**Kick-off: low-profile jacking AGV for steel racks**

Car parts plants ask us for a driverless truck that drives under a loaded rack, lifts it off its stand, carries it to the line and sets it down. Today this takes a forklift and a driver. We sell to plant integrators and plan 300 robots a year.

**Racks and stands**
- Rack with load: 1,000 kg, 1,200 x 1,000 mm, flat underside. Its centre of mass lies within 60 mm of the rack's centre and up to 600 mm above the underside.
- The stand leaves 850 mm clear width and 320 mm clear height. Its locating pins reach 25 mm into the rack.
- A code sits in the middle of each rack's underside, another on the floor under each stand.

**Performance**
- Lift stroke 60 mm, within 6 s.
- 0.8 m/s loaded, 1.4 m/s empty.
- The robot turns on the spot within a 1,150 mm circle while the rack keeps its heading. It can also turn the rack a quarter turn within 4 s.
- Eight hours of mixed work on a charge.

**Site**
- Dry, level halls, IP20. Floor joints have steps of up to 5 mm.
- People walk in the same aisles: ISO 3691-4 applies, in both directions of travel.
- Robots reach the mezzanine two at a time in a 500 kg goods lift, so 250 kg each at most.

**Must fit**
- Our navigation controller: 225 x 128 x 84 mm, 24 V, 48 W.
- Our charging dock: two sprung contacts 50 mm apart, 94 mm above the floor.

**Service**
- One technician must be able to change the battery with the robot dead and its lift down.

**Money**
- Manufacturing cost of 12,000 euros a robot. All tooling together must stay under 40,000 euros, because the covers may change after the first year.

Processes and suppliers are open. Please come back with a layout, the load cases and an honest list of what remains to be tested.

---

## What the rack and the floor ask

With 1,000 kg on a robot of about 236 kg, I size the drives for 1,236 kg. The lift carries the payload plus about 75 kg of plate, ring and deck: 10.5 kN. The load can sit 60 mm off centre and, with the deck raised to 354 mm, 954 mm above the floor. Tipping and grip therefore matter as much as strength. The codes claim the middle of the robot: a camera must see up through the deck and another down through the floor.

## Keeping the drive wheels on the floor

Two driven wheels on the middle axis turn the robot on the spot, and four casters carry the corners. On a rigid chassis, a joint under a caster could lift a drive wheel.

Springs over the drive wheels are the usual cure. A 1 m/s² stop of 1,236 kg needs 1,236 N, so at a friction of 0.6 the springs must press with 2,060 N. The empty robot weighs only 2,315 N: its four casters would share 255 N, too little to keep it level in a quick stop.

I use three rockers instead. Each side rocker joins a drive wheel to a rear caster, and a front rocker joins the front casters. The frame rests on three pivots, so wheel load grows with payload. The side pivots lie 148 mm behind the wheels and 200 mm high, so braking in forward travel presses the wheels down. Stop pins limit each rocker to 3 degrees.

## Grip, tipping and thrust

The frame tips over its side pivots when it brakes in reverse. With the load 60 mm aft, the limit is 9.81 x (1,000 x 88 + 188 x 148) / (1,000 x 754) = 1.5 m/s². I estimate that the lighter wheel grips to 1.28 m/s² at the worst load position. A loaded quick stop is therefore set at 1 m/s².

Each wheel has a 750 W, 3,000 rpm servo and a 20:1 planetary reducer whose output bearings carry the wheel. That gives 43 N m, or 860 N from both 200 mm wheels. Accelerating at 0.5 m/s² takes 618 N, and rolling drag at 2% takes 242 N. Together that is just the rated thrust, and a start may draw on the peak. At 150 rpm the robot does 1.57 m/s.

A 5 mm step is harder. I estimate the heaviest caster load at 380 kg, or 3.73 kN, in a quick stop. On a 75 mm wheel the step pushes back with 3.73 x 18.7 / 32.5 = 2.15 kN. Without braking, and with the load 60 mm forward, the two front casters carry about 530 kg and need 3.0 kN, while the motors' peak thrust is 2.4 kN and the drive wheels grip to less. The robot must arrive at 0.2 m/s or more.

The 2.15 kN on one caster acts 250 mm from the front pivot and bends its 40 mm stub with 540 N m. Together with the frame's weight that makes 570 N m, or 91 MPa. The stubs are 42CrMo4, and the rockers swing on them in PTFE-lined bushes.

## Lifting inside 294 mm

A scissor lift is cheap, but with 300 mm arms closed to 40 mm it needs 10.5 kN / tan 7.7° = 78 kN of push, and it fills the centre. Four 25 x 5 ball screws stand around the centre instead. They hang from the lift plate without turning; belt-driven nuts turn on the lift base. With the load off centre, the worst screw carries about 4.0 kN against its 16.9 kN rating.

One 400 W servo drives all four nuts through 10:1 gearing and 2:1 pulleys. At 3,000 rpm the deck rises at 12.5 mm/s. The motor needs 10,500 x 0.005 / (2π x 20) = 0.42 N m before losses and has 1.27. Four 20 mm guide rods in ball bushes take side load and turning torque.

The heights add up from the lift base's top at 170 mm: 60 for the nuts and belt, 20 lift plate, 30 slewing ring, 12 deck and 2 rubber make 294. Both lift plates are aluminium because of the 250 kg limit.

## Turning under a rack that stays still

Mecanum wheels could also keep a rack's heading, but they need four drives and put small rollers on every floor joint. A slewing ring under the deck needs one motor. Its 272 mm bore leaves room for the upward camera.

A 21-tooth pinion meets 126 teeth behind a 50:1 reducer. The rack's inertia is about 203 kg m², so the rated 150 N m and 45 degrees a second give a quarter turn in about 3.1 s, before friction.

## Steel by laser, skins by vacuum

A cast chassis or injection-moulded covers would use up the tooling budget. The frame is laser-cut S355 plate: a 5 mm base and 8 mm walls with tabs in slots, so the parts place themselves for welding. Four lift seats and two bearers are faced together after welding, which keeps the nuts square to their screws.

The covers are 3 mm vacuum-formed ABS. Front and rear covers share one tool, and the two yellow shoulders are the same part. Wheel hubs are sand-cast iron with a polyurethane tread moulded on. Brackets and trays are 3 mm bent sheet.

## Stopping for people, and power

A safety scanner at each end watches both directions. A safety relay reads each wheel's encoder and chooses the scanner fields. From 0.8 m/s the field is 0.8²/2 + 0.8 x 0.2 + 0.15 = 0.63 m; from 1.57 m/s it is 1.7 m. Under a rack, which juts out 119 mm, the 0.63 m becomes 0.75 m, as wide as the rack. The relay can't tell whether a rack is on, so up to 0.8 m/s the empty robot keeps this field too. At a stand, whose legs come within that width, the robot creeps with a field narrower than 850 mm. The bumper edges are shallow, to save length, and protect only at docking speed.

The battery is 48 V, 32 Ah. Two silver-plated copper pads meet the dock at the rear and stay dead until docked.

Cables run low beneath the lift, through windows in the walls, with loops to the rockers. Two leads ride on the lift. Nothing electrical turns with the deck, so it needs no slip ring.

## Building it and reaching the battery

The frame is welded, machined and coated first; then come stubs, rockers and drives. The lift is built on the bench. Its plate rests on two posts while each screw is drawn up, and only then is the belt tightened, so all four screws share the load. The electrics on the base plate go in first, then the module drops onto its seats and two pins. The other electrics, covers and deck follow.

For a battery change, two screws free each shoulder, which slides off sideways under the lowered deck. The rear cover comes off, then the battery strap draws out aft. The 19 kg pack must rise 13 mm, over the blocks that held the strap's foot, and has 20 mm under the hatch plate.

## Check against the brief

The nut brakes and flank scanners that I ask for below are not in the model that follows, and they hold up its release.

- **Stand, 850 x 320 mm:** met, 768 mm over the safety edges and 294 mm high.
- **Pins, 25 mm:** cleared on the drawing, not yet shown with a rack on. The deck rises to 354 mm, 34 above the stand and so 9 over the pins. The payload case below takes 2 mm of that in flex, which leaves 7 for an uneven floor and for the give of treads, rockers, frame and lift, still to be worked out. An 8 mm deck would have 5 mm over the pins and flex by 7. To be tested under load.
- **Stroke 60 mm within 6 s:** met, 4.8 s at full speed.
- **Payload 1,000 kg:** to be tested. If a rack with its load 60 mm off centre bears only on the deck's two ends, 5.6 kN acts 227 mm outside the ring bolts. Over a 345 mm width of 8 mm plate that would be about 350 MPa, practically at yield, with 7 mm of flex. The deck is therefore 12 mm thick: 350 x (8/12)² = 156 MPa and 7 x (8/12)³ = 2 mm, for 4 mm of height and 15 kg more.
- **Load position:** to be tested at the 1 m/s² stop.
- **Speed:** met by the gearing, 0.8 m/s loaded and 1.57 empty.
- **Turning circle 1,150 mm:** met, 1,011 mm, with the rack's heading held by the deck.
- **Quarter turn within 4 s:** 3.1 s calculated, to be tested.
- **Eight hours:** not shown, and doubtful; 1.54 kWh allows an average of 190 W. Rolling loaded at 0.8 m/s takes 242 x 0.8 = 194 W before losses, and the 24 V side draws up to 6.9 x 24 = 166 W. The average over the plant's mix of runs must be worked out before release. If it is over 190 W, the robot needs a larger battery, with room and mass found for it. Then to be tested.
- **5 mm steps:** missed from standstill; to be tested at 0.2 m/s and above. Stopped at one, the robot must back off and take a run. Whether it always has room to do so is an open question to the buyer; if not, it needs larger casters, front and rear, and more grip: in reverse, with the load 60 mm aft, the rear pair needs 2.6 kN.
- **250 kg:** to be tested; 236 kg is specified. That is my sum of parts, before the nut brakes and flank scanners, so it must be weighed.
- **IP20:** to be tested.
- **Controller and dock:** met. The tray holds the 225 x 128 x 84 mm controller, whose 48 W is 2 A on a 24 V branch fused at 5 A. The pads are 50 mm apart, 94 mm above the floor.
- **Rack and floor codes:** a camera for each; reading is to be tested.
- **Battery change:** met by the layout. A deck that has stopped across the robot covers two screws of the rear cover, with 25 mm over their heads. The fenders hold those in slots open to the ends, so a hex key under the deck need only loosen them. Handling the pack is to be tested.
- **ISO 3691-4:** missed at the flanks and in the lift's brakes; the rest is to be assessed. The gap between deck and shoulder closes to 7 mm, so nobody may stand at a stand while the deck moves. A safety scanner on each flank, unseen from the ends, must stop lift and turn while anyone is in reach, with the stand's legs left out of its field; its room, its cost and what the legs hide are to be worked out. The lift's only brake is on its motor, so a broken belt lets the load down. Each nut needs a brake of its own that holds without the belt, in a quick stop too; room under the nuts and current from the 24 V supply are to be checked.
- **Cost and tooling:** not costed. Prices for 300 robots a year, and for the cover tools, hub pattern and tread mould, must be set against the 12,000 and 40,000 euros before release.

design.py (build123d, millimetres) builds the pieces and their assembly, and ends with product, the parts list, where each made piece names the folder of its shop programs. Its other words: bodies: what moves as one, the first standing still; joins: how the copies of a body hold; joints: a tree, each at 0 in the pose drawn; stops: copies that meet at the end of a range; couples: gears, screws, belts and cables; rolls: how it runs on the floor; cables: drawn only; order: each copy with the way it comes from, and how far; show: about six seconds of the product at work; along: threaded on before the wire is fixed; carries: the load of its use; yearly: how many are made in a year; spec: the ratings, loads, sizes and flows of such a product; turn: leaves its place by turning; drives: what moves each axis; tools: tool points with their payload. Part 1 of 5:

FILE: design.py
"""Low-profile jacking AGV: two drive wheels on rockers, four casters, a four-screw lift and a turning deck.
x points forward, y left, z up; the origin lies on the floor between the drive wheels."""

import functools
import math

from build123d import *


# ---- Body and covers
LENGTH, WIDTH, HEIGHT = 940, 750, 294
END_R, CORNER_R = 600, 140
SKIN_T = 3  # formed ABS
SEAM = 0.6
BAND_Z, CREASE_Z, SHOULDER_Z = 232, 243, 273
SLOPE_END, SLOPE_SIDE, SLOPE_CORNER = 28, 19, 36  # how far the shoulder draws in
SHOULDER_ROWS = [(0, 0), (4.5, 0.02), (9, 0.1), (16.5, 0.3), (23.5, 0.55), (27.3, 0.72), (29.4, 0.87), (30, 1)]  # height over the crease, share of the slope
PANEL_Z, PANEL_LOW, PANEL_HIGH, PANEL_R = 30, 190, 247, 22
PANEL_DRAFT = 1.1  # the side panels lean out to leave the forming tool
INSET_L, INSET_H, INSET_Z, INSET_R, INSET_LIP, INSET_LIP_T = 170, 60, 195, 4, 6, 2
HATCH_L, HATCH_W, HATCH_R = 570, 490, 40  # the lift rises through it in its skirt
FENDER_STUD, TRAY_STUD = (170, 300), (350, 45)  # the shoulder slides onto these studs, so it comes off with the deck down
COVER_STUD_D, STUD_LAND_D, STUD_NECK_D, STUD_NECK_H, STUD_CONE, STUD_HEAD_CONE = 20, 12, 6, 3.5, 3, 2  # the cones lead the skin into the neck
STUD_SLOT, STUD_MOUTH, STUD_MOUTH_L = 8, 20, 24
NOSE_X, NOSE_R, NOSE_W, NOSE_CORNER_R = 466, 596, 738, 134  # the black end covers
LEG_X, LEG_DRAFT, NOSE_Z0, NOSE_Z1 = 180, 1.5, 46, 244
FLOOR_FILLET, MOUTH_FILLET = 3, 7
SLOT_X, SLOT_Z, SLOT_W, SLOT_H, SLOT_FLARE, SLOT_SCREW_Y = 418, 164, 380, 28, 14, 105
PORT_X, PORT_Z, PORT_W, PORT_H, PORT_FLARE = 450, 94, 150, 44, 20
WELL_X, WELL_Y, WELL_Z, WELL_D, WELL_FLARE = 406, -190, 86, 50, 10
LAMP_ANGLE, LAMP_Z, LAMP_DEEP = 24.5, 208, 8
LENS_TOP, LENS_LOW, LENS_H, LENS_R, LENS_T = 108, 84, 28, 5, 5
LED_PITCH, LEDS, LED_HOLE, LAMP_SCREW_X = 14, 5, 10, 41
LAMP_BOARD_L, LAMP_BOARD_H, LAMP_POST, PCB_T, PCB_R, PCB_HOLE = 92, 22, 10, 1.6, 2, 3.2
BUTTON_ANGLE, BUTTON_ZS, PANEL_HOLE = 4.5, (180, 135), 22.3
SCANNER_GAP_W, SCANNER_GAP_Z0, SCANNER_GAP_Z1, SCANNER_GAP_R = 86, 133, 198, 7
EYE_W, EYE_H, WINDOW_R = 90, 22, 7
BLOCK_L, BLOCK_T, BLOCK_H, LEG_BLOCK_X = 30, 15, 20, 215
SCREW_BLOCK, PANEL_SCREW_X = 16, 150  # two yellow screws at the foot of each side panel free the shoulder
SERVICE_ANGLE, SERVICE_R, SERVICE_W, SERVICE_TOP, SERVICE_FOOT, SERVICE_SCREWS = 20, 580, 76, 140, 28, (-20, 26)  # panel in the rear face
MAIN_SWITCH_Z, KEY_Z, KEY_Y, SERVICE_WINDOW = 114, 75, 19, ((203, 96), 68, 76)
BUMPER_X, BUMPER_IN, BUMPER_OUT = 205, 10, 15  # from the end cover; the edge leads the shoulder by 9 to 11 and the stop button by 9, and switches within 2

# ---- Frame
CLEARANCE, BASE_T, WALL_T, SHEET_T, BEND_R = 25, 5, 8, 3, 3
FLOOR_Z = CLEARANCE + BASE_T
FRAME_Y, FRAME_FRONT, FRAME_REAR, FRAME_Z = 270, 270, -208, 250  # outer faces and top of the walls
INNER_Y = FRAME_Y - WALL_T
WHEEL_GAP_X, WHEEL_GAP_Y, SILL_X, SILL_Y, FLOOR_EYE_D = 100, 274, 190, 376, 100
FRONT_CASTER_HOLE, REAR_CASTER_HOLE = 150, 162  # a rear castor also swings fore and aft with its rocker
ARCH_R, ARCH_Z, CORNER_ARCH_X, CORNER_ARCH_Y, CORNER_ARCH_Z = 67, 106, 222, 172, 140
RAIL_T, RAIL_H = 3, 15
TAB_L, TAB_SHORT, SIDE_TABS, CROSS_TABS = 40, 1, (-160, 160), (-125, 125)  # tabs in slots place the plates for welding; they end short, for a plug weld
SEAT_L, SEAT_W, SEAT_T, SEAT_PLATE_T, SEAT_STRIP, SEAT_BOLT_X, SEAT_BOLT_Y, SEAT_DOWEL_X = 106, 32, 12, 15, 6, 40, 243, 20  # the strip by the wall stays unfaced
BEARER_H, BEARER_KNEE, BEARER_END_H, BEARER_TAB, BEARER_GAP = 75, 200, 32, 14, 5  # two bearers carry the lift base beside the nuts, and keep them square to their screws
BEARER_DUCT, BEARER_ACCESS_D = ((-85, 127), 104, 28, 10), 24  # for the leads of the cameras and the upper switch; for a driver at the loop clip's screw
DOWEL_D, DOWEL_L = 6, 20
DIAMOND_D, DIAMOND_W, DIAMOND_ANGLE, DIAMOND_SHANK = 5.8, 5, 60, DOWEL_D + 0.02  # the second pin of a pair bears only across the line to its dowel; p6 in H7
FENDER_L, FENDER_Y0, FENDER_Y1, FENDER_RAIL, FENDER_SCREWS = 464, 256, 366, 20, (-170, 0, 170)
SIDE_DUCT, FRONT_DUCT, REAR_DUCT = ((147, 70), 114, 56, 10), ((-80, 172), 130, 50, 12), ((188, 221), 42, 34, 8)  # cable windows: place, length, width, corner
TRUNK_L, TRUNK_H, TRUNK_T, TRUNK_Z = 240, 30, 16, 184  # cables cross the robot ahead of the rear wall, under the lift's skirt
CLIP_Y, CLIP_Z, CLIP_D, LEAD_CLIP, LEAD_CLIP_D, MOTOR_TIE_Y = -158, 143, 12, (135, 66), 4, 44  # the lift's two leads are held at both ends of their loop
LANE_Y, LANE_ZS, TIE_XS, TRIM_T, TRIM_LIP = 342, (226, 238), (-110, -40, 40, 110), 1.5, 4  # cables hang in ties over the wheels
TRAY_X, TRAY_W, TRAY_FOOT, TRAY_FOOT_SCREW, TRAY_TOP_Y = 380, 256, 28, (397, 80), 100
TRAY_NOTCH = (336, 150, 10)  # between the two top arms: back, width, corner
HOOK_RIM, HOOK_PLAY = 12, 1  # the battery strap's arms hook into two eyes on the rear wall, on which the hatch plate lies

# ---- Running gear
TRACK, WHEEL_D, WHEEL_W, RIM_D, RIM_T, WEB_T = 670, 200, 50, 184, 8, 10
AXLE_Z = WHEEL_D / 2
HUB_BORE, HUB_BOSS_D, HUB_SEAT, WEB_HOLE_D, WEB_HOLE_PCD, WEB_HOLES, TREAD_EDGE = 40, 88, 4, 24, 124, 6, 4
HUB_PAD, CAST_DRAFT, CAST_FILLET = 2, 2, 4
REAR_CASTER_X, CASTER_Y = 296, 250
# A side pivot lies midway between wheel and castor, so the wheel takes over half of its load; and high, so that braking presses the wheel down.
PIVOT_X, PIVOT_Z, FRONT_PIVOT_Z, ROCK = -REAR_CASTER_X / 2, 200, 80, 3
BEAM_T, BEAM_GAP, BEAM_RING_R, BEAM_HUB_R, BEAM_TAIL_R, BEAM_TAIL_Z, BEAM_END_Y = 12, 20, 78, 42, 20, 116, 300
FRONT_BEAM_T, FRONT_BEAM_TOP, FRONT_BEAM_TIP = 20, 142, 124  # 20 x 34 beside the pads, against a castor's twist
FRONT_BEAM_WAIST, FRONT_BEAM_KNEE = (114, 46), (125, 108, 170)  # low under the controller: top at the pivot, belly; y and top at the knee, y where it has risen
BEAM_Y, FRONT_CASTER_X = FRAME_Y + BEAM_GAP, FRAME_FRONT + BEAM_GAP + FRONT_BEAM_T / 2
STUB_D, STUB_ROOT_R, STUB_SPIGOT_D, STUB_FLANGE_D, STUB_FLANGE_T, STUB_PCD, STUB_FIT = 40, 4, 25, 90, 10, 74, 0.04  # a front castor at a step bends the root with 85 MPa
THRUST_BORE, THRUST_D, THRUST_T = STUB_D + 0.1, 56, 5  # this ring bridges the root's radius, and gives the inner bush a flat face
BUSH_OD, BUSH_L, BUSH_FLANGE_D, BUSH_FLANGE_T = 44, 16, 53, 2
BOSS_D, BOSS_SHOULDER_D, BOSS_L, END_PLAY = 54, 58, 36, 0.2
BOSS_Z = STUB_FLANGE_T + THRUST_T + BUSH_FLANGE_T
STUB_END = BOSS_Z + BOSS_L + BUSH_FLANGE_T + END_PLAY
WASHER_D, WASHER_T = 36, 5
STOP_ARM, STOP_D, STOP_L, STOP_HOLE, WELD_FIT = 95.5, 25, WALL_T + BEAM_GAP + FRONT_BEAM_T, 35, 0.4
CASTER_H, CASTER_D, CASTER_TRAIL, CASTER_BOLTS, CASTER_PLATE, CASTER_PLATE_T = 100, 75, 25, (80, 60), (100, 85), 4
PAD_L, PAD_IN, PAD_OUT, PAD_T = 100, 42, 62, 8
PAD_TOP = CASTER_H + PAD_T
GUSSET_L, GUSSET_H = 72, 32
# Flange-output planetary reducer, size 110
GEAR_FLANGE_D, GEAR_FLANGE_T, GEAR_PCD, GEAR_PILOT, GEAR_BODY_D, GEAR_L, GEAR_SCREWS = 145, 8, 135, 110, 116, 90, 8
OUTPUT_D, OUTPUT_Z, OUTPUT_PCD, WHEEL_RATIO = 80, 29, 63, 20
HUB_Z = TRACK / 2 - WHEEL_W / 2 - BEAM_Y  # inner face of the wheel, from the reducer's flange
BIG_SERVO = dict(side=80, pilot=70, pcd=90, shaft=19, key=6, nose=35, stator=92, rotor=44)
SMALL_SERVO = dict(side=60, pilot=50, pcd=70, shaft=14, key=5, nose=30, stator=78, rotor=32)
SERVO_FLANGE_T, SERVO_PILOT_H, BRAKE_L, ENCODER_L, SERVO_TAIL, OUTLET_H = 8, 3, 38, 22, 12, 14

# ---- Lift
STROKE, LEAD = 60, 5
OVERTRAVEL = 1.5  # from each end of the stroke to its hard stop; the limit switch trips on the way
SCREW_X, SCREW_Y, GUIDE_X, GUIDE_Y, REST_Y = 125, 185, 70, 122, 165
LIFT_BASE_Z, LIFT_BASE_T, LIFT_BASE_L, LIFT_BASE_W, NOTCH_Y = 155, 15, 366, 508, 194
LIFT_BASE_TOP = LIFT_BASE_Z + LIFT_BASE_T
REST_H, REST_SINK_D = 60, 19.5
LIFT_PLATE_Z, LIFT_PLATE_T, LIFT_PLATE_L, LIFT_PLATE_W, LIFT_PLATE_HOLE, LIFT_NOSE = LIFT_BASE_TOP + REST_H, 20, 316, 458, 224, 36
LIFT_PLATE_TOP = LIFT_PLATE_Z + LIFT_PLATE_T
HOUSING_D, HOUSING_FLANGE_D, HOUSING_FLANGE_T, HOUSING_PCD, HOUSING_RIB_D, HOUSING_RIB_T = 80, 108, 8, 94, 60, 6
BEARING_BORE, BEARING_OD, TAPER_T, TAPER_CUP_T, BALL_T = 40, 68, 19, 14.5, 15  # 32008 and 6008
BEARING_SEAT, JOURNAL_D, SLIDING_D = BEARING_OD - 0.01, BEARING_BORE + 0.02, BEARING_BORE - 0.01  # K6; m5 under the taper bearing, g5 under the ball bearing
SPACER_BORE, SPACER_D = BEARING_BORE + 0.1, 47  # as long as the housing's rib, it sets the end play
TAPER_Z = -32  # heights in a nut unit count from the top of the lift base
BALL_Z = TAPER_Z - HOUSING_RIB_T - BALL_T
SPINDLE_HEAD_D, SPINDLE_TOP, SPINDLE_SHOULDER_D, SPINDLE_SHOULDER_T, SPINDLE_BORE, SPINDLE_END = 66, 11, 48, 3, 27, -64
LOCK_NUT_D, LOCK_NUT_T, LOCK_PITCH = 58, 9, 1.5  # KM8
SPINDLE_RELIEF_D, SPINDLE_RELIEF_W = 37.6, 3
SCREW_D, SCREW_L, SPIGOT_D, SPIGOT_FLAT = 25, 130, 18, 14
SPIGOT_SLOT = (SPIGOT_D + 5, SPIGOT_FLAT + 0.4)
NUT_D, NUT_L, NUT_FLANGE_D, NUT_FLANGE_T, NUT_FLAT, NUT_PCD, NUT_ANGLES = 40, 51, 62, 10, 48, 51, (0, 45, 135, 180, 225, 315)
BELT_PITCH, BELT_W, BELT_TEETH, BELT_BACK, BELT_LAND, TOOTH_DEEP, GROOVE_W = 5, 25, 330, 1.17, 0.57, 2.16, 3.2  # HTD 5M
NUT_TEETH, DRIVE_TEETH, PULLEY_W, PULLEY_RIM, PULLEY_HUB_D = 48, 24, 30, 1.5, 28
NUT_SEAT = SPINDLE_TOP + PULLEY_W
BELT_Z = LIFT_BASE_TOP + SPINDLE_TOP + PULLEY_W / 2
LIFT_DRIVE, IDLER, IDLER_D, IDLER_FOOT_D, IDLER_SLOT = (-140, -55), (-87, -57), 50, 24, 20
JACK_L, JACK_T, JACK_H, JACK_SCREWS, JACK_SCREW_L = 36, 12, 10, 24, 35  # a screw in this block pushes the idler along its slot and backs it up
ROD_D, ROD_SEAT = 20, 6
GUIDE_OD, GUIDE_L, GUIDE_FLANGE_D, GUIDE_FLANGE_T, GUIDE_PCD, GUIDE_SINK = 32, 80, 54, 8, 43, 5
ROD_Z = LIFT_BASE_Z - GUIDE_FLANGE_T - STROKE - OVERTRAVEL
ROD_L = LIFT_PLATE_Z + ROD_SEAT - ROD_Z
ROD_SINK, ROD_SINK_D, GEAR_SINK, GEAR_SINK_D = 9, 15, 6, 10
# Right-angle planetary reducers, size 60
ANGLE_SIDE, ANGLE_PILOT, ANGLE_PCD, ANGLE_FACE, ANGLE_SHAFT, ANGLE_COLLAR = 62, 50, 70, 56, 16, 10
PULLEY_HUB_L = LIFT_BASE_T + SPINDLE_TOP - ANGLE_COLLAR  # the drive pulley stands on the shaft's collar
LIFT_GEAR = dict(ratio=10, barrel=36, shaft=50, key=28)
TURN_GEAR = dict(ratio=50, barrel=53, shaft=40, key=16)
KEY_W, KEY_L, KEY_OUT = 5, 20, 2
KEYWAY_W, KEYWAY_TO, PINION_BORE = KEY_W + 0.03, ANGLE_SHAFT / 2 + KEY_OUT + 0.3, ANGLE_SHAFT + 0.02
SWITCH_D, SWITCH_L, SWITCH_GAP, SWITCH_EARLY, SWITCH_NUT = 12, 35, 2, 1, (17, 4)
SWITCH_PLATE_X, SWITCH_PLATE_W, SWITCH_FOOT, SWITCH_SLOT = 140, 32, 32, (19, 13)  # two nuts hold each switch in a slot, which sets where it trips
SWITCH_FOOT_SCREW = (21, 8)
FLAG_X, FLAG_W, FLAG_H = 123, 24, 23  # the switches stand off the guide: no other metal is within 20 of their axes, or 25 ahead

# ---- Deck and turn
DECK_L, DECK_W, DECK_END_R, DECK_CORNER_R, DECK_T, MAT_T, MAT_SEAM_R, MAT_SEAM = 800, 714, 650, 70, 12, 2, 230, 2  # a rack that bears only on the deck's ends bends it with 156 MPa
DECK_Z = HEIGHT - MAT_T - DECK_T
OPENING_D, LINER_D, LINER_FLANGE_D, LINER_FLANGE_T, LINER_PCD = 204, 216, 242, 5, 229
MODULE, RING_TEETH, PINION_TEETH, BACKLASH = 3, 126, 21, 0.15
PINION_X = MODULE * (RING_TEETH + PINION_TEETH) / 2
RING_BORE, RING_RACE_D, RING_T, RING_STEP, RING_INNER_PCD, RING_OUTER_PCD, RING_BOLTS, RING_SINK = 272, 319, 26, 4, 294, 345, 12, 9
PINION_W, PINION_HUB_D, PINION_HUB_L, PINION_SINK_D, PINION_SINK = 24, 34, 14, 26, 7.5
LIFTING_HOLES, EYE_SEAT_D = (520, 320), 22  # four threads for M8 eye bolts, to sling or tow the robot
# A skirt on the lift plate shuts in the belt and the gears at every height; it slides through a hatch plate with a gap that takes no finger.
LIFT_NOSE_W, LIFT_TAIL, LIFT_TAIL_W = 104, 194.5, 64  # the plate's lugs carry it
SKIRT_H, SKIRT_SIDE_X, SKIRT_FRONT_Y, SKIRT_REAR_Y, SKIRT_SCREWS, SKIRT_GAP = 74, 168, 56, 40, (38, 100, 20), 4
HATCH_PLATE, HATCH_POST, FENDER_POST, TRAY_POST = (600, 570, 40), 12, (200, 276), (285, 100)
CAMERA_D, CAMERA_BODY_D, CAMERA_FLANGE_D, CAMERA_FLAT, CAMERA_FLANGE_T, CAMERA_PCD, CAMERA_L = 88, 70, 114, 90, 5, 102, 34
CAMERA_DROP, PANE_D, PANE_HOLE = 50, 124, 112  # both cameras are on the lift base: 100 from the floor's codes, 119 to 179 from a rack's through the pane
CAMERA_PLATE_D, CAMERA_POST_PCD, POST_H, RACK_EYE, RACK_EYE_D = 266, 252, 20, (60, 52), 18
CAMERA_PLATE_Z = LIFT_PLATE_TOP + POST_H

# ---- Electrics
BATTERY, BATTERY_X, BATTERY_LIP = (165, 300, 212), -293.5, 30
BATTERY_PAD = (150, 30, 8)  # EPDM sponge of 35 kPa at 25%, squeezed by 3: it holds a tall or a low pack and leaves the strap and its scanner true
CONTROLLER, CONTROLLER_Z, CONTROLLER_EARS = (225, 128, 84), 182, (239, 90)
DRIVER, DRIVER_XS, DRIVER_Z, DRIVER_EARS, DRIVER_PORT = (66, 108, 32), (118, 186), 176, 118, (10, 18)
SHELF_L, SHELF_W, SHELF_Y, SHELF_Z, SHELF_LEG, SHELF_SCREWS, SHELF_SCREW_Z = 146, 126, 221, 168, 40, 26, 142
CONTACTOR_XS, CONTACTOR_Y, CONTACTOR_EARS, CONTACTOR_H, STUD_PITCH = (-238, -284, -330), -248, 56, 56, 22
FUSE_AT, FUSE, FUSE_EARS, BLADE_H, BLADE_Y = (-284, -180), (86, 24, 38), 100, 24, -17
MAIN_SWITCH, MAIN_SWITCH_SCREWS, KNOB_D, KNOB_H = (54, 44, 34), 42, 26, 22
RESISTOR_AT, RESISTOR, RESISTOR_EARS, RESISTOR_EAR_T = (-50, 229), (28, 14, 14), [(9, 10), (-9, -10)], 2
CHOPPER_AT, CHOPPER, CHOPPER_EARS = (150, 130), (60, 96, 36), 108
CONVERTER_X, CONVERTER, CONVERTER_EARS = -246, (50, 96, 32), 108
BOARD_X, BOARD_L, BOARD_W, BOARD_HOLES, BOARD_POST = -313, 116, 74, (106, 64), 8
RELAY_Y, RELAY_Z, RELAY, RELAY_EARS = 216, 204, (68, 66, 90), 76
BUS_AT, BUS, BUS_EARS, BUS_FUSES = (152, -328), (70, 56, 36), 84, 5  # on the right sill: with that shoulder off, its fuses and terminals lie open
SPEAKER_AT, SPEAKER_SIDE, SPEAKER_HOLES = (343, 72), 66, 53
SCANNER_X, SCANNER_SIDE, SCANNER_H, SCANNER_PLANE, SCANNER_BODY_H, SCANNER_HEAD_DS = 421, 80, 95, 67, 45, (76, 66)
SCANNER_THREADS, SCANNER_THREAD_Z, SCANNER_PLUG_XS, SCANNER_PLUG = (-20, 20), 51, (-20, 4), (16, 30, 12)
BRACKET_L, BRACKET_H, BRACKET_FOOT, BRACKET_SCREWS, BRACKET_SLOT = 70, 30, 28, (19, 16), 8  # the slot levels the scan plane
EYE, EYE_EARS, EYE_POST = (96, 28, 44), 110, 20
CHARGE_L, CHARGE_H, CHARGE_T, CHARGE_POST, CHARGE_SCREW_Y, CHARGE_SINK, CHARGE_SINK_D = 130, 30, 18, 50, 56, 5, 8
CHARGE_WINDOW = (CHARGE_L + 2, CHARGE_H + 2)
CONTACT_L, CONTACT_H, CONTACT_T, CONTACT_R, CONTACT_Y, CONTACT_SUNK = 40, 20, 8, 4, 25, 3
SLEEVE_D, SLEEVE_HOLE, LUG_T, LUG_L, LUG_BARREL, LUG_ANGLE = 8, 8.5, 1.5, 19, 8, 45
EAR_T = 5
CONTROLLER_ROWS, CONTROLLER_TIERS, DRIVER_CAN, CONVERTER_PLUG_Y = (-22, -4, 14, 32), (30, 60), (20, 42), 38
RELAY_ROWS, RELAY_TIERS = (-22, 12), (20, 80, 50)
BUS_XS, BUS_Y, STUD_H = (-24, -8, 8, 24), 14, 12
LAMP_PLUG = (7, -6)
BOARD_PLUGS = {"buttons": (-46, -12.5), "release": (-46, -0.25), "contactors": (-46, 14), "battery": (-35, -12.5), "right lamp": (-35, 25),
               "stop": (-18, 30), "left lamp": (0, 30), "edge": (18, 30), "safety": (35, 11), "controller": (48, -10), "supply": (20, -29)}

# ---- Standard fasteners
PITCH = {3: 0.5, 4: 0.7, 5: 0.8, 6: 1, 8: 1.25}
FREE = {3: 3.4, 4: 4.5, 5: 5.5, 6: 6.6, 8: 9}  # clearance holes
TAP_DRILL = {3: 2.5, 4: 3.3, 5: 4.2, 6: 5, 8: 6.8}
CAP_HEAD = {3: 5.5, 4: 7, 5: 8.5, 6: 10, 8: 13}
KEY_SIZE = {3: 2.5, 4: 3, 5: 4, 6: 5, 8: 6}
SUNK_HEAD = 2.24
LEAD_IN = 0.5

SIDES = (1, -1)  # left, right
CORNERS = [(1, 1), (1, -1), (-1, 1), (-1, -1)]  # front left, front right, rear left, rear right
LOW, HIGH = (Align.CENTER, Align.CENTER, Align.MIN), (Align.CENTER, Align.CENTER, Align.MAX)
UP, DOWN, FORE, AFT, LEFT, RIGHT = (0, 0, 1), (0, 0, -1), (1, 0, 0), (-1, 0, 0), (0, 1, 0), (0, -1, 0)
CUT = Mode.SUBTRACT


# ================================================================ Helpers
def polar(r, angle):
    return r * math.cos(math.radians(angle)), r * math.sin(math.radians(angle))


def circle_of(pcd, count, start=0, at=(0, 0)):
    return [(at[0] + x, at[1] + y) for x, y in (polar(pcd / 2, start + 360 * k / count) for k in range(count))]


def grid_of(dx, dy, at=(0, 0)):
    return [(at[0] + i * dx / 2, at[1] + j * dy / 2) for i, j in CORNERS]


def facing(origin, z_dir, x_dir=None):
    return Location(Plane(origin, x_dir or (LEFT if z_dir[0] else FORE), z_dir))


def holes(points, d):
    """Round holes in the sketch in hand."""
    with Locations(*points):
        Circle(d / 2, mode=CUT)


def window(at, length, width, r):
    with Locations(at):
        RectangleRounded(length, width, r, mode=CUT)


def round_off(sketch, points, r):
    fillet([v for v in sketch.vertices() if any(math.dist((v.X, v.Y), p) < 0.01 for p in points)], r)


def bored(places, d, depth):
    """Holes from each place along its -z."""
    with Locations(*places):
        Cylinder(d / 2, depth, align=HIGH, mode=CUT)


def tapped(places, d, depth):
    """Blind threads; the drill goes three pitches further."""
    bored(places, d, depth)
    bored(places, TAP_DRILL[d], depth + 3 * PITCH[d])


def led_in(places, d):
    with Locations(*places):
        Cone(d / 2 - LEAD_IN, d / 2 + LEAD_IN, 2 * LEAD_IN, align=HIGH, mode=CUT)


def sunk(places, d):
    with Locations(*places):
        Cone(d / 2, SUNK_HEAD * d / 2, (SUNK_HEAD - 1) * d / 2, align=HIGH, mode=CUT)


def on(points, z, turned=False):
    return [Pos(x, y, z) * Rot(180 * turned, 0, 0) for x, y in points]


def profile(*points):
    """Half section of a round piece from (diameter, z) or (diameter, z, chamfer)."""
    with BuildSketch(Plane.XZ) as half:
        with BuildLine():
            Polyline(*[(p[0] / 2, p[1]) for p in points], close=True)
        make_face()
        for d, z, size in (p for p in points if len(p) == 3):
            chamfer(half.vertices().sort_by_distance((d / 2, z, 0))[0], size)
    return half.sketch


def folded(*points):
    """Section of a sheet that is bent along this middle line, in the XZ plane."""
    ways = [(Vector(b) - Vector(a)).normalized() for a, b in zip(points, points[1:])]
    normals = [Vector(-w.Y, w.X) * SHEET_T / 2 for w in ways]
    shifts = [normals[0], *((a + b) / (1 + math.cos(math.radians(a.get_angle(b)))) for a, b in zip(normals, normals[1:])), normals[-1]]
    left, right = [[Vector(p) + s * k for p, s in zip(points, shifts)] for k in SIDES]
    with BuildSketch(Plane.XZ) as section:
        with BuildLine():
            Polyline(*left, *right[::-1], close=True)
        make_face()
        for k, (a, b) in enumerate(zip(ways, ways[1:]), 1):
            inner, outer = (left[k], right[k]) if a.cross(b).Z > 0 else (right[k], left[k])
            round_off(section, [(inner.X, inner.Y)], BEND_R)
            round_off(section, [(outer.X, outer.Y)], BEND_R + SHEET_T)
    return section.sketch


def wrapped(*circles):
    """The outline of a band drawn anticlockwise round circles (x, y, r)."""
    touches = []
    for (x0, y0, r0), (x1, y1, r1) in zip(circles, circles[1:] + circles[:1]):
        a = math.degrees(math.atan2(y1 - y0, x1 - x0) - math.acos((r0 - r1) / math.dist((x0, y0), (x1, y1))))
        touches.append(a)
    with BuildSketch() as outline:
        with BuildLine():
            for k, (x, y, r) in enumerate(circles):
                arc = CenterArc((x, y), r, touches[k - 1], (touches[k] - touches[k - 1]) % 360)
                x1, y1, r1 = circles[(k + 1) % len(circles)]
                Line(arc @ 1, Vector(x1, y1) + Vector(polar(r1, touches[k])))
        make_face()
    return outline.sketch


def corner_of(length, width, end_r, corner_r):
    """Centre of a plan's corner, and the angle at which the corner meets the end arc."""
    y, end_x = width / 2 - corner_r, length / 2 - end_r
    x = end_x + math.sqrt((end_r - corner_r) ** 2 - y ** 2)
    return x, y, math.degrees(math.atan2(y, x - end_x))


def plan(length, width, end_r, corner_r, z=0):
    """Straight sides, arched ends, round corners."""
    x, y, angle = corner_of(length, width, end_r, corner_r)
    with BuildSketch(Plane.XY.offset(z)) as outline:
        with BuildLine():
            for k, turn in ((1, 0), (-1, 180)):
                Line((-k * x, -k * width / 2), (k * x, -k * width / 2))
                CenterArc((k * x, -k * y), corner_r, turn - 90, 90 - angle)
                CenterArc((k * (length / 2 - end_r), 0), end_r, turn - angle, 2 * angle)
                CenterArc((k * x, k * y), corner_r, turn + angle, 90 - angle)
        make_face()
    return outline.sketch


def nose_plan(inset, z=0):
    return plan(2 * (NOSE_X - inset), NOSE_W - 2 * inset, NOSE_R - inset, NOSE_CORNER_R - inset, z)


NOSE_CORNER = corner_of(2 * NOSE_X, NOSE_W, NOSE_R, NOSE_CORNER_R)


def leg_y(x, inset):
    """Half width over an end cover's legs, which spread for draft."""
    return NOSE_CORNER[1] + (NOSE_CORNER_R - inset) / math.cos(math.radians(LEG_DRAFT)) + (NOSE_CORNER[0] - x) * math.tan(math.radians(LEG_DRAFT))


def gear_outline(teeth):
    """Involute teeth of 20 degrees, one of them on +x."""
    pitch_r, pressure = MODULE * teeth / 2, math.radians(20)
    base_r, tip_r, root_r = pitch_r * math.cos(pressure), pitch_r + MODULE, pitch_r - 1.25 * MODULE
    involute = lambda r: math.tan(a := math.acos(min(base_r / r, 1))) - a
    half = lambda r: math.degrees((math.pi * MODULE / 2 - BACKLASH) / (2 * pitch_r) + involute(pitch_r) - involute(r))
    start_r = max(base_r, root_r)
    radii = [start_r + (tip_r - start_r) * k / 4 for k in range(5)]
    with BuildSketch() as outline:
        with BuildLine():
            for angle in (360 * k / teeth for k in range(teeth)):
                for side in SIDES:
                    Spline(*[polar(r, angle + side * half(r)) for r in radii])
                    if start_r > root_r:
                        Line(polar(root_r, angle + side * half(root_r)), polar(start_r, angle + side * half(start_r)))
                CenterArc((0, 0), tip_r, angle - half(tip_r), 2 * half(tip_r))
                CenterArc((0, 0), root_r, angle + half(root_r), 360 / teeth - 2 * half(root_r))
        make_face()
    return outline.sketch


# ================================================================ Covers
def flare(z):
    """How far a side panel stands out at this height."""
    return (CREASE_Z - z) * math.tan(math.radians(PANEL_DRAFT))


def body_plan(inset, z):
    return plan(LENGTH - 2 * inset, WIDTH - 2 * inset, END_R - inset, CORNER_R - inset, z)


def shoulder_form(inset, bottom):
    """The solid that the yellow skin encloses, inset from its outside."""
    sections, last = [], len(SHOULDER_ROWS) - 1
    for k, (height, share) in enumerate(SHOULDER_ROWS):
        below, above = SHOULDER_ROWS[max(k - 1, 0)], SHOULDER_ROWS[min(k + 1, last)]
        leans = [math.atan2((above[1] - below[1]) * slope, above[0] - below[0]) if 0 < k < last else math.pi / 2 * (k == last) for slope in (SLOPE_END, SLOPE_SIDE)]
        drop = math.sin(sum(leans) / 2)
        end, side = [share * slope + (inset * (1 - math.sin(lean) * drop) / math.cos(lean) if k < last else 0) for slope, lean in zip((SLOPE_END, SLOPE_SIDE), leans)]
        sections.append(plan(LENGTH - 2 * end, WIDTH - 2 * side, END_R - side, CORNER_R - side - share * (SLOPE_CORNER - SLOPE_SIDE), CREASE_Z + height - inset * drop))
    with BuildPart() as form:
        loft(sections)
        loft([body_plan(inset - flare(bottom), bottom), body_plan(inset, CREASE_Z)], ruled=True)
    return form.part


def shoulder_side():
    """Band and side panel, seen from the side."""
    with BuildSketch() as outline:
        Polygon((-PANEL_LOW, PANEL_Z), (PANEL_LOW, PANEL_Z), (PANEL_HIGH, BAND_Z), (LENGTH, BAND_Z), (LENGTH, HEIGHT), (-LENGTH, HEIGHT), (-LENGTH, BAND_Z), (-PANEL_HIGH, BAND_Z), align=None)
        round_off(outline, [(k * PANEL_HIGH, BAND_Z) for k in SIDES], PANEL_R)
    return outline.sketch


STUD_SLOTS = [(k * x, mouth, -y) for (x, y), mouth in ((FENDER_STUD, -HATCH_W / 2), (TRAY_STUD, 0)) for k in SIDES]  # x, and y of the mouth and of the end
MOUTH_SPREAD = (STUD_MOUTH - STUD_SLOT) / 2
PANEL_SCREW_Z = FLOOR_Z + SCREW_BLOCK / 2 + (SKIN_T + SCREW_BLOCK) * math.sin(math.radians(PANEL_DRAFT))
PANEL_SCREWS = [facing((k * PANEL_SCREW_X, -WIDTH / 2 - flare(PANEL_SCREW_Z), PANEL_SCREW_Z), RIGHT) * Rot(-PANEL_DRAFT, 0, 0) for k in SIDES]


def make_shoulder_cover():
    with BuildPart() as cover:
        add(shoulder_form(0, PANEL_Z - SKIN_T))
        add(shoulder_form(SKIN_T, 0), mode=CUT)
        extrude(Plane.XZ.offset(SEAM / 2) * shoulder_side(), WIDTH, dir=RIGHT, mode=Mode.INTERSECT)
        with BuildSketch(Plane.XZ):
            with Locations((0, INSET_Z)):
                RectangleRounded(INSET_L, INSET_H, INSET_R)
        extrude(amount=WIDTH, mode=CUT)
        with BuildSketch(Plane.XY.offset(SHOULDER_Z)):
            RectangleRounded(HATCH_L, HATCH_W, HATCH_R)
            for x, mouth, end in STUD_SLOTS:
                with Locations((x, (mouth + end) / 2)):
                    SlotCenterToCenter(mouth - end, STUD_SLOT, rotation=90)
                add(wrapped(*[(x + u, mouth - v, STUD_SLOT / 2) for u, v in ((MOUTH_SPREAD, 0), (-MOUTH_SPREAD, 0), (0, STUD_MOUTH_L))]))
        extrude(amount=2 * SKIN_T, both=True, mode=CUT)
        bored([p * Pos(0, 0, 1) for p in PANEL_SCREWS], FREE[5], 2 * SKIN_T)
    return cover.part


STUD_LAND = SHOULDER_Z - SKIN_T - FRAME_Z - SHEET_T
STUD_TOP = STUD_LAND + STUD_NECK_H + STUD_HEAD_CONE + LEAD_IN  # 4 under the lowered deck


def make_cover_stud():
    head = STUD_LAND + STUD_NECK_H
    with BuildPart() as stud:
        revolve(profile((0, 0), (COVER_STUD_D, 0), (COVER_STUD_D, STUD_LAND - STUD_CONE), (STUD_LAND_D, STUD_LAND), (STUD_NECK_D, STUD_LAND), (STUD_NECK_D, head), (STUD_LAND_D, head),
                        (COVER_STUD_D, head + STUD_HEAD_CONE), (COVER_STUD_D, STUD_TOP), (0, STUD_TOP)), Axis.Z)
        tapped([Rot(180, 0, 0)], 4, 10)
    return stud.part


def lens_outline(grow_x=0, grow_y=0):
    top, low, high = LENS_TOP / 2 + grow_x, LENS_LOW / 2 + grow_x, LENS_H / 2 + grow_y
    with BuildSketch() as outline:
        Polygon((-low, -high), (low, -high), (top, high), (-top, high), align=None)
        fillet(outline.vertices(), LENS_R + grow_y)
    return outline.sketch


def lamp_place(side):
    """The floor of a lamp's pocket: z out of it, y up."""
    return Pos(NOSE_X - NOSE_R, 0, 0) * Rot(0, 0, side * LAMP_ANGLE) * facing((NOSE_R - LAMP_DEEP, 0, LAMP_Z), FORE)


def button_place(z):
    return Pos(NOSE_CORNER[0], NOSE_CORNER[1], 0) * Rot(0, 0, 90 - BUTTON_ANGLE) * facing((NOSE_CORNER_R, 0, z), FORE)


def recess(place, outline, flares, inset, reach):
    """A flared pocket with a rounded floor, as the face that lies inset from the outside sees it."""
    grown = lambda z: [inset / math.cos(math.radians(f)) + z * math.tan(math.radians(f)) for f in flares]
    with BuildPart() as pocket:
        loft([Pos(0, 0, z) * outline(*grown(z)) for z in (-inset, reach)], ruled=True)
        fillet(pocket.faces().sort_by(Axis.Z)[0].edges(), FLOOR_FILLET + inset)
    return place * pocket.part


def oblong(width, height, r):
    def outline(grow, _):
        with BuildSketch() as shape:
            RectangleRounded(width + 2 * grow, height + 2 * grow, r + grow) if 2 * r < height else Circle(r + grow)
        return shape.sketch
    return outline


@functools.cache
def nose_form(inset, margin):
    """The solid that an end cover encloses, inset from its outside and running on past its trimmed edges by margin."""
    x, y, angle = NOSE_CORNER
    z0, z1, back = NOSE_Z0 - margin, NOSE_Z1 + margin, LEG_X - margin
    pockets = [
        recess(facing((SLOT_X, 0, SLOT_Z), FORE), oblong(SLOT_W, SLOT_H, 12), (SLOT_FLARE,) * 2, inset, 60),
        recess(facing((PORT_X, 0, PORT_Z), FORE), oblong(PORT_W, PORT_H, 12), (PORT_FLARE,) * 2, inset, 30),
        recess(facing((WELL_X, WELL_Y, WELL_Z), FORE), oblong(WELL_D, WELL_D, WELL_D / 2), (WELL_FLARE,) * 2, inset, 60),
        *[recess(lamp_place(side), lambda a, b: lens_outline(a + 3, b + 3), (36, 20), inset, 14) for side in SIDES]]
    with BuildPart() as form:
        with BuildSketch(Plane.XY.offset(z0)):
            with BuildLine():
                CenterArc((NOSE_X - NOSE_R, 0), NOSE_R - inset, -angle, 2 * angle)
                for k in SIDES:
                    corner = CenterArc((x, k * y), NOSE_CORNER_R - inset, k * angle, k * (90 - LEG_DRAFT - angle))
                    Polyline(corner @ 1, (back, k * leg_y(back, inset)), (back, 0))
            make_face()
        extrude(amount=z1 - z0, dir=UP)
        add(pockets, mode=CUT)
        skin = [f for f in form.faces().filter_by(GeomType.CYLINDER) if f.bounding_box().size.Z > z1 - z0 - 1]
        fillet([e for f in skin for e in f.edges() if z0 + 1 < e.bounding_box().min.Z and e.bounding_box().max.Z < z1 - 1], MOUTH_FILLET - inset)
    return form.part


SLOT_SPOTS = [(k * SLOT_SCREW_Y, SLOT_Z) for k in SIDES]
LED_XS = [(k - (LEDS - 1) / 2) * LED_PITCH for k in range(LEDS)]


def end_shell():
    """What the front and rear covers share; both come off one forming tool."""
    with BuildPart() as shell:
        add(nose_form(0, 10))
        add(nose_form(SKIN_T, 20), mode=CUT)
        with Locations((LEG_X, 0, NOSE_Z0)):
            Box(LENGTH, LENGTH, NOSE_Z1 - NOSE_Z0, align=(Align.MIN, Align.CENTER, Align.MIN), mode=Mode.INTERSECT)
        bored([facing((SLOT_X, y, z), FORE) for y, z in SLOT_SPOTS], FREE[4], 2 * SKIN_T)
        bored([facing((WELL_X, WELL_Y, WELL_Z), FORE)], PANEL_HOLE, 2 * SKIN_T)
        bored([lamp_place(k) * Pos(x, 0, 0) for k in SIDES for x in LED_XS], LED_HOLE, 2 * SKIN_T)
        screws = [lamp_place(k) * Pos(j * LAMP_SCREW_X, 0, 0) for k, j in CORNERS]
        bored(screws, FREE[3], 2 * SKIN_T)
        sunk(screws, 3)
        extrude(Plane.YZ * scanner_gap(), LENGTH, mode=CUT)
    return shell.part


def scanner_gap():
    with BuildSketch() as gap:
        with Locations((0, (SCANNER_GAP_Z0 + SCANNER_GAP_Z1) / 2)):
            RectangleRounded(SCANNER_GAP_W, SCANNER_GAP_Z1 - SCANNER_GAP_Z0, SCANNER_GAP_R)
    return gap.sketch


def port_window(width, height):
    with BuildSketch() as gap:
        with Locations((0, PORT_Z)):
            RectangleRounded(width, height, WINDOW_R)
    return gap.sketch


def service_window():
    at, width, height = SERVICE_WINDOW
    with BuildSketch() as gap:
        with Locations(at):
            RectangleRounded(width, height, WINDOW_R)
    return gap.sketch


def make_front_cover():
    with BuildPart() as cover:
        add(end_shell())
        extrude(Plane.YZ * port_window(EYE_W, EYE_H), LENGTH, mode=CUT)
    return cover.part


def make_rear_cover():
    with BuildPart() as cover:
        add(end_shell())
        extrude(Plane.YZ * port_window(*CHARGE_WINDOW), LENGTH, mode=CUT)
        extrude(Plane.YZ * service_window(), LENGTH, mode=CUT)
        bored([button_place(z) * Pos(0, 0, 1) for z in BUTTON_ZS], PANEL_HOLE, 3 * SKIN_T)
    return cover.part


def make_side_inset():
    with BuildPart() as inset:
        with BuildSketch():
            RectangleRounded(INSET_L - SEAM, INSET_H - SEAM, INSET_R)
        extrude(amount=SKIN_T)
        with BuildSketch():  # bonded behind the panel
            RectangleRounded(INSET_L + 2 * INSET_LIP, INSET_H + 2 * INSET_LIP, INSET_R + INSET_LIP)
        extrude(amount=-INSET_LIP_T)
    return inset.part


def make_lamp_lens():
    with BuildPart() as lens:
        extrude(lens_outline(), LENS_T)
    return lens.part


def make_lamp_board():
    with BuildPart() as board:
        with BuildSketch():
            RectangleRounded(LAMP_BOARD_L, LAMP_BOARD_H, PCB_R)
            holes([(k * LAMP_SCREW_X, 0) for k in SIDES], PCB_HOLE)
        extrude(amount=PCB_T)
    return board.part


def make_cover_block():
    with BuildPart() as block:
        Box(BLOCK_L, BLOCK_T, BLOCK_H, align=HIGH)
        tapped([Pos()], 4, 13)
    return block.part


def edge_band(outer, inner, z):
    """A strip round one end of the body, between two insets from the end cover."""
    with BuildSketch(Plane.XY.offset(z)) as band:
        add(nose_plan(outer))
        add(nose_plan(inner), mode=CUT)
        with Locations((BUMPER_X, 0)):
            Rectangle(LENGTH, LENGTH, align=(Align.MIN, Align.CENTER), mode=Mode.INTERSECT)
    return band.sketch


def make_bumper():
    with BuildPart() as bumper:
        extrude(edge_band(-BUMPER_OUT, BUMPER_IN, CLEARANCE), BASE_T + RAIL_H, dir=UP)
        outside = lambda edges: [e for e in edges if abs(e.center().X - BUMPER_X) > 1 and not nose_plan(BUMPER_IN / 2).faces()[0].is_inside((e.center().X, e.center().Y, 0))]
        fillet(outside(bumper.edges().group_by(Axis.Z)[0]), 12)
        fillet(outside(bumper.edges().group_by(Axis.Z)[-1]), 6)
    return bumper.part


# ================================================================ Frame
CASTER_SPOTS = [(x, side * CASTER_Y) for x in (FRONT_CASTER_X, -REAR_CASTER_X) for side in SIDES]
LEG_BLOCK_Y = leg_y(LEG_BLOCK_X, SKIN_T + BLOCK_T / 2)
TRAY_FOOT_SPOTS = [(i * TRAY_FOOT_SCREW[0], j * TRAY_FOOT_SCREW[1]) for i, j in CORNERS]
BUS_SPOTS = [(BUS_AT[0] + k * BUS_EARS / 2, BUS_AT[1]) for k in SIDES]
SPEAKER_SPOTS = grid_of(SPEAKER_HOLES, SPEAKER_HOLES, SPEAKER_AT)
SWITCH_FEET = [(SWITCH_FOOT_SCREW[0], k * SWITCH_FOOT_SCREW[1]) for k in SIDES]
SWITCH_FOOT_SPOTS = [(SWITCH_PLATE_X + x, y - GUIDE_Y) for x, y in SWITCH_FEET]
CHOPPER_SPOTS = [(CHOPPER_AT[0], CHOPPER_AT[1] + k * CHOPPER_EARS / 2) for k in SIDES]
STUB_SPOTS = circle_of(STUB_PCD, 4, 45)
FRONT_WALL_X, REAR_WALL_X, SIDE_WALL_Y = FRAME_FRONT - WALL_T / 2, -FRAME_REAR - WALL_T / 2, FRAME_Y - WALL_T / 2
SERVICE_PANEL = Pos(NOSE_R - NOSE_X, 0, 0) * Rot(0, 0, 180 + SERVICE_ANGLE) * Pos(SERVICE_R, 0, 0)  # its face, at floor level: x out of it
SERVICE_FEET = [(SERVICE_SCREWS[0], k * SERVICE_SCREWS[1]) for k in SIDES]
SERVICE_SPOTS = [tuple((SERVICE_PANEL * Pos(x, y)).position)[:2] for x, y in SERVICE_FEET]
SEAT_Z = LIFT_BASE_Z - SEAT_T
BEARER_X, BEARER_NOTCH_Y, BEARER_NOTCH_Z = (LIFT_BASE_L - WALL_T) / 2, INNER_Y - SEAT_W - BEARER_GAP, SEAT_Z - BEARER_GAP
CLIP_ARM = 8  # from the side of a clip's loop to its screw
CLIP_SCREW_Z = CLIP_Z - CLIP_D / 2 - CLIP_ARM


def slots(points, length, width):
    """Room for the tabs of another plate, in the sketch in hand."""
    with Locations(*points):
        Rectangle(length + WELD_FIT, width + WELD_FIT, mode=CUT)


def tabs(xs):
    """Under a wall, for the slots of the base plate."""
    with Locations(*[(x, FLOOR_Z) for x in xs]):
        Rectangle(TAB_L, BASE_T - TAB_SHORT, align=(Align.CENTER, Align.MAX))


def make_base_plate():
    with BuildPart() as plate:
        with BuildSketch():
            add(nose_plan(BUMPER_IN))
            RectangleRounded(2 * SILL_X, 2 * SILL_Y, 5)
            for side in SIDES:
                window((0, side * (WHEEL_GAP_Y + WHEEL_D / 2)), 2 * WHEEL_GAP_X, WHEEL_D, 10)
            holes(CASTER_SPOTS[:2], FRONT_CASTER_HOLE)
            holes(CASTER_SPOTS[2:], REAR_CASTER_HOLE)
            holes([(0, 0)], FLOOR_EYE_D)
            holes([SPEAKER_AT, *circle_of(32, 6, 0, SPEAKER_AT)], 10)  # sound outlet
            slots([(x, side * SIDE_WALL_Y) for x in SIDE_TABS for side in SIDES], TAB_L, WALL_T)
            slots([(x, y) for x in (FRONT_WALL_X, -REAR_WALL_X) for y in CROSS_TABS], WALL_T, TAB_L)
            holes(SPEAKER_SPOTS + BUS_SPOTS + CHOPPER_SPOTS, 4)
            holes(TRAY_FOOT_SPOTS[:2] + SWITCH_FOOT_SPOTS + SERVICE_SPOTS, 5)
        extrude(amount=BASE_T)
    return plate.part


def make_side_wall():
    """Drawn as seen from the right: y is the height over the floor."""
    arch = (CORNER_ARCH_X, CORNER_ARCH_Z)
    with BuildPart() as wall:
        with BuildSketch() as outline:
            Polygon((FRAME_REAR, FLOOR_Z), (CORNER_ARCH_X, FLOOR_Z), arch, (FRAME_FRONT, CORNER_ARCH_Z), (FRAME_FRONT, FRAME_Z), (FRAME_REAR, FRAME_Z), align=None)
            round_off(outline, [arch], 15)
            tabs(SIDE_TABS)
            slots([(k * SCREW_X, SEAT_Z + SEAT_PLATE_T / 2) for k in SIDES], TAB_L, SEAT_PLATE_T)
            slots([(k * BEARER_X, BEARER_NOTCH_Z - BEARER_TAB / 2) for k in SIDES], WALL_T, BEARER_TAB)
            with Locations((0, ARCH_Z / 2)):  # the wheel's reducer passes here
                SlotCenterToCenter(ARCH_Z, 2 * ARCH_R, rotation=90, mode=CUT)
            window(*SIDE_DUCT)
            holes([(PIVOT_X, PIVOT_Z)], STUB_SPIGOT_D)
            holes([(PIVOT_X + x, PIVOT_Z + y) for x, y in STUB_SPOTS], 8)
            holes([(PIVOT_X, PIVOT_Z - STOP_ARM)], STOP_D + WELD_FIT)
            holes([(x, DRIVER_Z + k * DRIVER_EARS / 2) for x in DRIVER_XS for k in SIDES], 4)
            holes([(RESISTOR_AT[0] + x, RESISTOR_AT[1] + y) for x, y in RESISTOR_EARS], 3)
        extrude(amount=WALL_T)
        tapped([facing((x, FRAME_Z, WALL_T / 2), LEFT) for x in FENDER_SCREWS], 4, 9)
    return wall.part

def make_front_wall():
    with BuildPart() as wall:
        with BuildSketch() as outline:
            half = [(CORNER_ARCH_Y, FLOOR_Z), (CORNER_ARCH_Y, CORNER_ARCH_Z), (INNER_Y, CORNER_ARCH_Z), (INNER_Y, FRAME_Z)]
            Polygon(*half, *[(-x, y) for x, y in half[::-1]], align=None)
            round_off(outline, [(k * CORNER_ARCH_Y, CORNER_ARCH_Z) for k in SIDES], 15)
            tabs(CROSS_TABS)
            for side in SIDES:
                window((side * 142, 76), 32, 60, 10)
                window((side * FRONT_DUCT[0][0], FRONT_DUCT[0][1]), *FRONT_DUCT[1:])
            holes([(0, FRONT_PIVOT_Z)], STUB_SPIGOT_D)
            holes([(x, FRONT_PIVOT_Z + y) for x, y in STUB_SPOTS], 8)
            holes([(k * STOP_ARM, FRONT_PIVOT_Z) for k in SIDES], STOP_D + WELD_FIT)
            holes([(RELAY_Y, RELAY_Z + k * RELAY_EARS / 2) for k in SIDES] + [(CLIP_Y, CLIP_SCREW_Z)], 4)
        extrude(amount=WALL_T)
        tapped([facing((k * TRAY_TOP_Y, FRAME_Z, WALL_T / 2), LEFT) for k in SIDES], 4, 9)
    return wall.part


SHELF_SCREW_YS = [side * SHELF_Y + k * SHELF_SCREWS for side in SIDES for k in SIDES]


def make_rear_wall():
    arm, arm_y = (TRAY_W - TRAY_NOTCH[1]) / 2 + HOOK_PLAY, (TRAY_W + TRAY_NOTCH[1]) / 4
    (duct_y, duct_z), *duct = REAR_DUCT
    with BuildPart() as wall:
        with BuildSketch():
            with Locations((0, FLOOR_Z)):
                Rectangle(2 * INNER_Y, FRAME_Z - FLOOR_Z, align=(Align.CENTER, Align.MIN))
            tabs(CROSS_TABS)
            with Locations(*[(side * arm_y, FRAME_Z + SHEET_T - WALL_T / 2) for side in SIDES]):
                RectangleRounded(arm + 2 * HOOK_RIM, WALL_T + 2 * HOOK_RIM, 5)
                Rectangle(arm, WALL_T, mode=CUT)
            for side in SIDES:
                window((side * 85, 108), 140, 116, 25)
                window((side * duct_y, duct_z), *duct)
                window((side * 208, 85), 60, 70, 15)
            holes([(y, SHELF_SCREW_Z) for y in SHELF_SCREW_YS], 5)
        extrude(amount=WALL_T)
    return wall.part


SEAT_DOWEL = (SEAT_DOWEL_X, SEAT_BOLT_Y - INNER_Y)


def make_lift_seat():
    with BuildPart() as seat:
        with BuildSketch() as outline:
            Rectangle(SEAT_L, SEAT_W, align=(Align.CENTER, Align.MAX))
            round_off(outline, [(k * SEAT_L / 2, -SEAT_W) for k in SIDES], 6)
            Rectangle(TAB_L, WALL_T - TAB_SHORT, align=(Align.CENTER, Align.MIN))
            holes([(k * SEAT_BOLT_X, SEAT_BOLT_Y - INNER_Y) for k in SIDES], 8)
            holes([SEAT_DOWEL], DOWEL_D)
        extrude(amount=SEAT_PLATE_T)
        with Locations((0, -SEAT_STRIP, SEAT_T)):
            Box(SEAT_L, SEAT_W, SEAT_PLATE_T, align=(Align.CENTER, Align.MAX, Align.MIN), mode=CUT)
    return seat.part


def make_lift_bearer():
    """Drawn as seen from the front: y is the height over the floor. Its ends pass under the seats, and its top is faced with theirs."""
    half = [(BEARER_KNEE, LIFT_BASE_Z - BEARER_H), (INNER_Y, BEARER_NOTCH_Z - BEARER_END_H), (INNER_Y, BEARER_NOTCH_Z), (BEARER_NOTCH_Y, BEARER_NOTCH_Z), (BEARER_NOTCH_Y, LIFT_BASE_Z)]
    with BuildPart() as bearer:
        with BuildSketch() as outline:
            Polygon(*half, *[(-x, y) for x, y in half[::-1]], align=None)
            round_off(outline, [(k * BEARER_NOTCH_Y, BEARER_NOTCH_Z) for k in SIDES], BEARER_GAP)
            with Locations((0, BEARER_NOTCH_Z)):  # tabs for the slots of the side walls
                Rectangle(2 * (FRAME_Y - TAB_SHORT), BEARER_TAB, align=(Align.CENTER, Align.MAX))
            for side in SIDES:
                window((side * BEARER_DUCT[0][0], BEARER_DUCT[0][1]), *BEARER_DUCT[1:])
            holes([(side * CLIP_Y, CLIP_SCREW_Z) for side in SIDES], BEARER_ACCESS_D)
        extrude(amount=WALL_T)
    return bearer.part


def make_screw_block():
    """Welded to the base plate: upright under the battery strap's foot, lying behind a side panel."""
    with BuildPart() as block:
        Box(BLOCK_L, SCREW_BLOCK, SCREW_BLOCK, align=HIGH)
        bored([Pos()], 5, SCREW_BLOCK)
    return block.part


def make_stop_pin():
    with BuildPart() as pin:
        revolve(profile((0, 0), (STOP_D, 0, 1), (STOP_D, STOP_L, 1), (0, STOP_L)), Axis.Z)
    return pin.part


def make_bumper_rail():
    with BuildPart() as rail:
        extrude(edge_band(BUMPER_IN, BUMPER_IN + RAIL_T, 0), RAIL_H, dir=UP)
    return rail.part


LIP_X = BATTERY[1] / 2 + BEND_R + SHEET_T / 2
BATTERY_FOLD = [(-LIP_X, BATTERY_LIP), (-LIP_X, SHEET_T / 2), (LIP_X, SHEET_T / 2), (LIP_X, BATTERY_LIP)]


def make_battery_tray():
    with BuildPart() as tray:
        extrude(folded(*BATTERY_FOLD), 80, both=True)
        with BuildSketch():  # plug-welded to the base plate in these holes
            with GridLocations(110, 100, 3, 2):
                Circle(10)
        extrude(amount=SHEET_T, mode=CUT)
    return tray.part


FENDER_STUD_SPOTS, FENDER_POST_SPOTS = [[(k * x, y) for k in SIDES] for x, y in (FENDER_STUD, FENDER_POST)]


def make_fender():
    with BuildPart() as fender:
        with BuildSketch():
            with Locations((0, FENDER_Y0)):
                RectangleRounded(FENDER_L, FENDER_Y1 - FENDER_Y0, 5, align=(Align.CENTER, Align.MIN))
            for k in SIDES:
                window((k * 78, FENDER_Y1 - FENDER_RAIL - 32), 136, 64, 15)
            holes([(x, SIDE_WALL_Y) for x in FENDER_SCREWS] + FENDER_STUD_SPOTS, FREE[4])
            with Locations(*[(k * FENDER_L / 2, LEG_BLOCK_Y) for k in SIDES]):  # open to the ends: an end cover draws off with its leg screws only loosened
                SlotCenterToCenter(FENDER_L - 2 * LEG_BLOCK_X, FREE[4], mode=CUT)
            holes(FENDER_POST_SPOTS, 4)
        extrude(amount=SHEET_T)
    return fender.part


FOOT_MID = FLOOR_Z + SHEET_T / 2
STRAP_Z = FLOOR_Z + SCREW_BLOCK  # the strap's foot clears the bumper rail, so that it slides out aft with the deck down
TRAY_STUD_SPOTS, TRAY_POST_SPOTS = [[(x, k * y) for k in SIDES] for x, y in (TRAY_STUD, TRAY_POST)]


def tray_fold(wall_x, foot_z):
    upright, foot, top = TRAY_X - SHEET_T / 2, foot_z + SHEET_T / 2, FRAME_Z + SHEET_T / 2
    return [(TRAY_X + TRAY_FOOT, foot), (upright, foot), (upright, top), (wall_x - 9, top)]


def end_tray(wall_x, foot_z, posts):
    """A Z of sheet from the base plate over to the top of a cross wall; it carries the scanner and the covers at that end."""
    with BuildPart() as tray:
        extrude(folded(*tray_fold(wall_x, foot_z)), TRAY_W / 2, both=True)
        bored(on(TRAY_FOOT_SPOTS[:2], foot_z + SHEET_T), FREE[5], SHEET_T)
        with BuildSketch(Plane.XY.offset(FRAME_Z)):
            with Locations(*TRAY_STUD_SPOTS):
                Circle(FREE[4] / 2)
            RectangleRounded(*TRAY_NOTCH, align=(Align.MIN, Align.CENTER))
        extrude(amount=SHEET_T, mode=CUT)
        screws = [facing((TRAY_X - SHEET_T, y, z), AFT) for y, z in posts]
        bored(screws, FREE[4], SHEET_T)
        sunk(screws, 4)
        bored([facing((TRAY_X, y, z), FORE) for y, z in SCANNER_SPOTS], 4, SHEET_T)
    return tray.part


CHARGE_SPOTS = [(k * CHARGE_SCREW_Y, PORT_Z) for k in SIDES]
CONTROLLER_SPOTS = grid_of(*CONTROLLER_EARS, (0, CONTROLLER_Z))
BRACKET_Z = SLOT_Z + SCANNER_THREAD_Z
SCANNER_SPOTS = grid_of(SCANNER_SIDE + 2 * BRACKET_SCREWS[0], BRACKET_SCREWS[1], (0, BRACKET_Z))
EYE_SPOTS = [(k * EYE_EARS / 2, PORT_Z) for k in SIDES]
TRAY_TOP_SPOTS = [(FRONT_WALL_X, k * TRAY_TOP_Y) for k in SIDES]


def make_controller_tray():
    with BuildPart() as tray:
        add(end_tray(FRONT_WALL_X, FLOOR_Z, SLOT_SPOTS))
        bored(on(TRAY_TOP_SPOTS, FRAME_Z + SHEET_T), FREE[4], SHEET_T)
        bored(on(TRAY_POST_SPOTS, FRAME_Z + SHEET_T), 4, SHEET_T)
        with BuildSketch(Plane.YZ.offset(TRAY_X)):  # air for the controller
            for z, length, width in ((62, 130, 26), (155, 150, 56)):
                with Locations((0, z)):
                    RectangleRounded(length, width, 10)
        extrude(amount=-SHEET_T, mode=CUT)
        for spots, d in ((CONTROLLER_SPOTS, FREE[4]), (EYE_SPOTS, 3)):
            bored([facing((TRAY_X, y, z), FORE) for y, z in spots], d, SHEET_T)
    return tray.part


def make_battery_strap():
    return end_tray(REAR_WALL_X, STRAP_Z, SLOT_SPOTS + CHARGE_SPOTS)
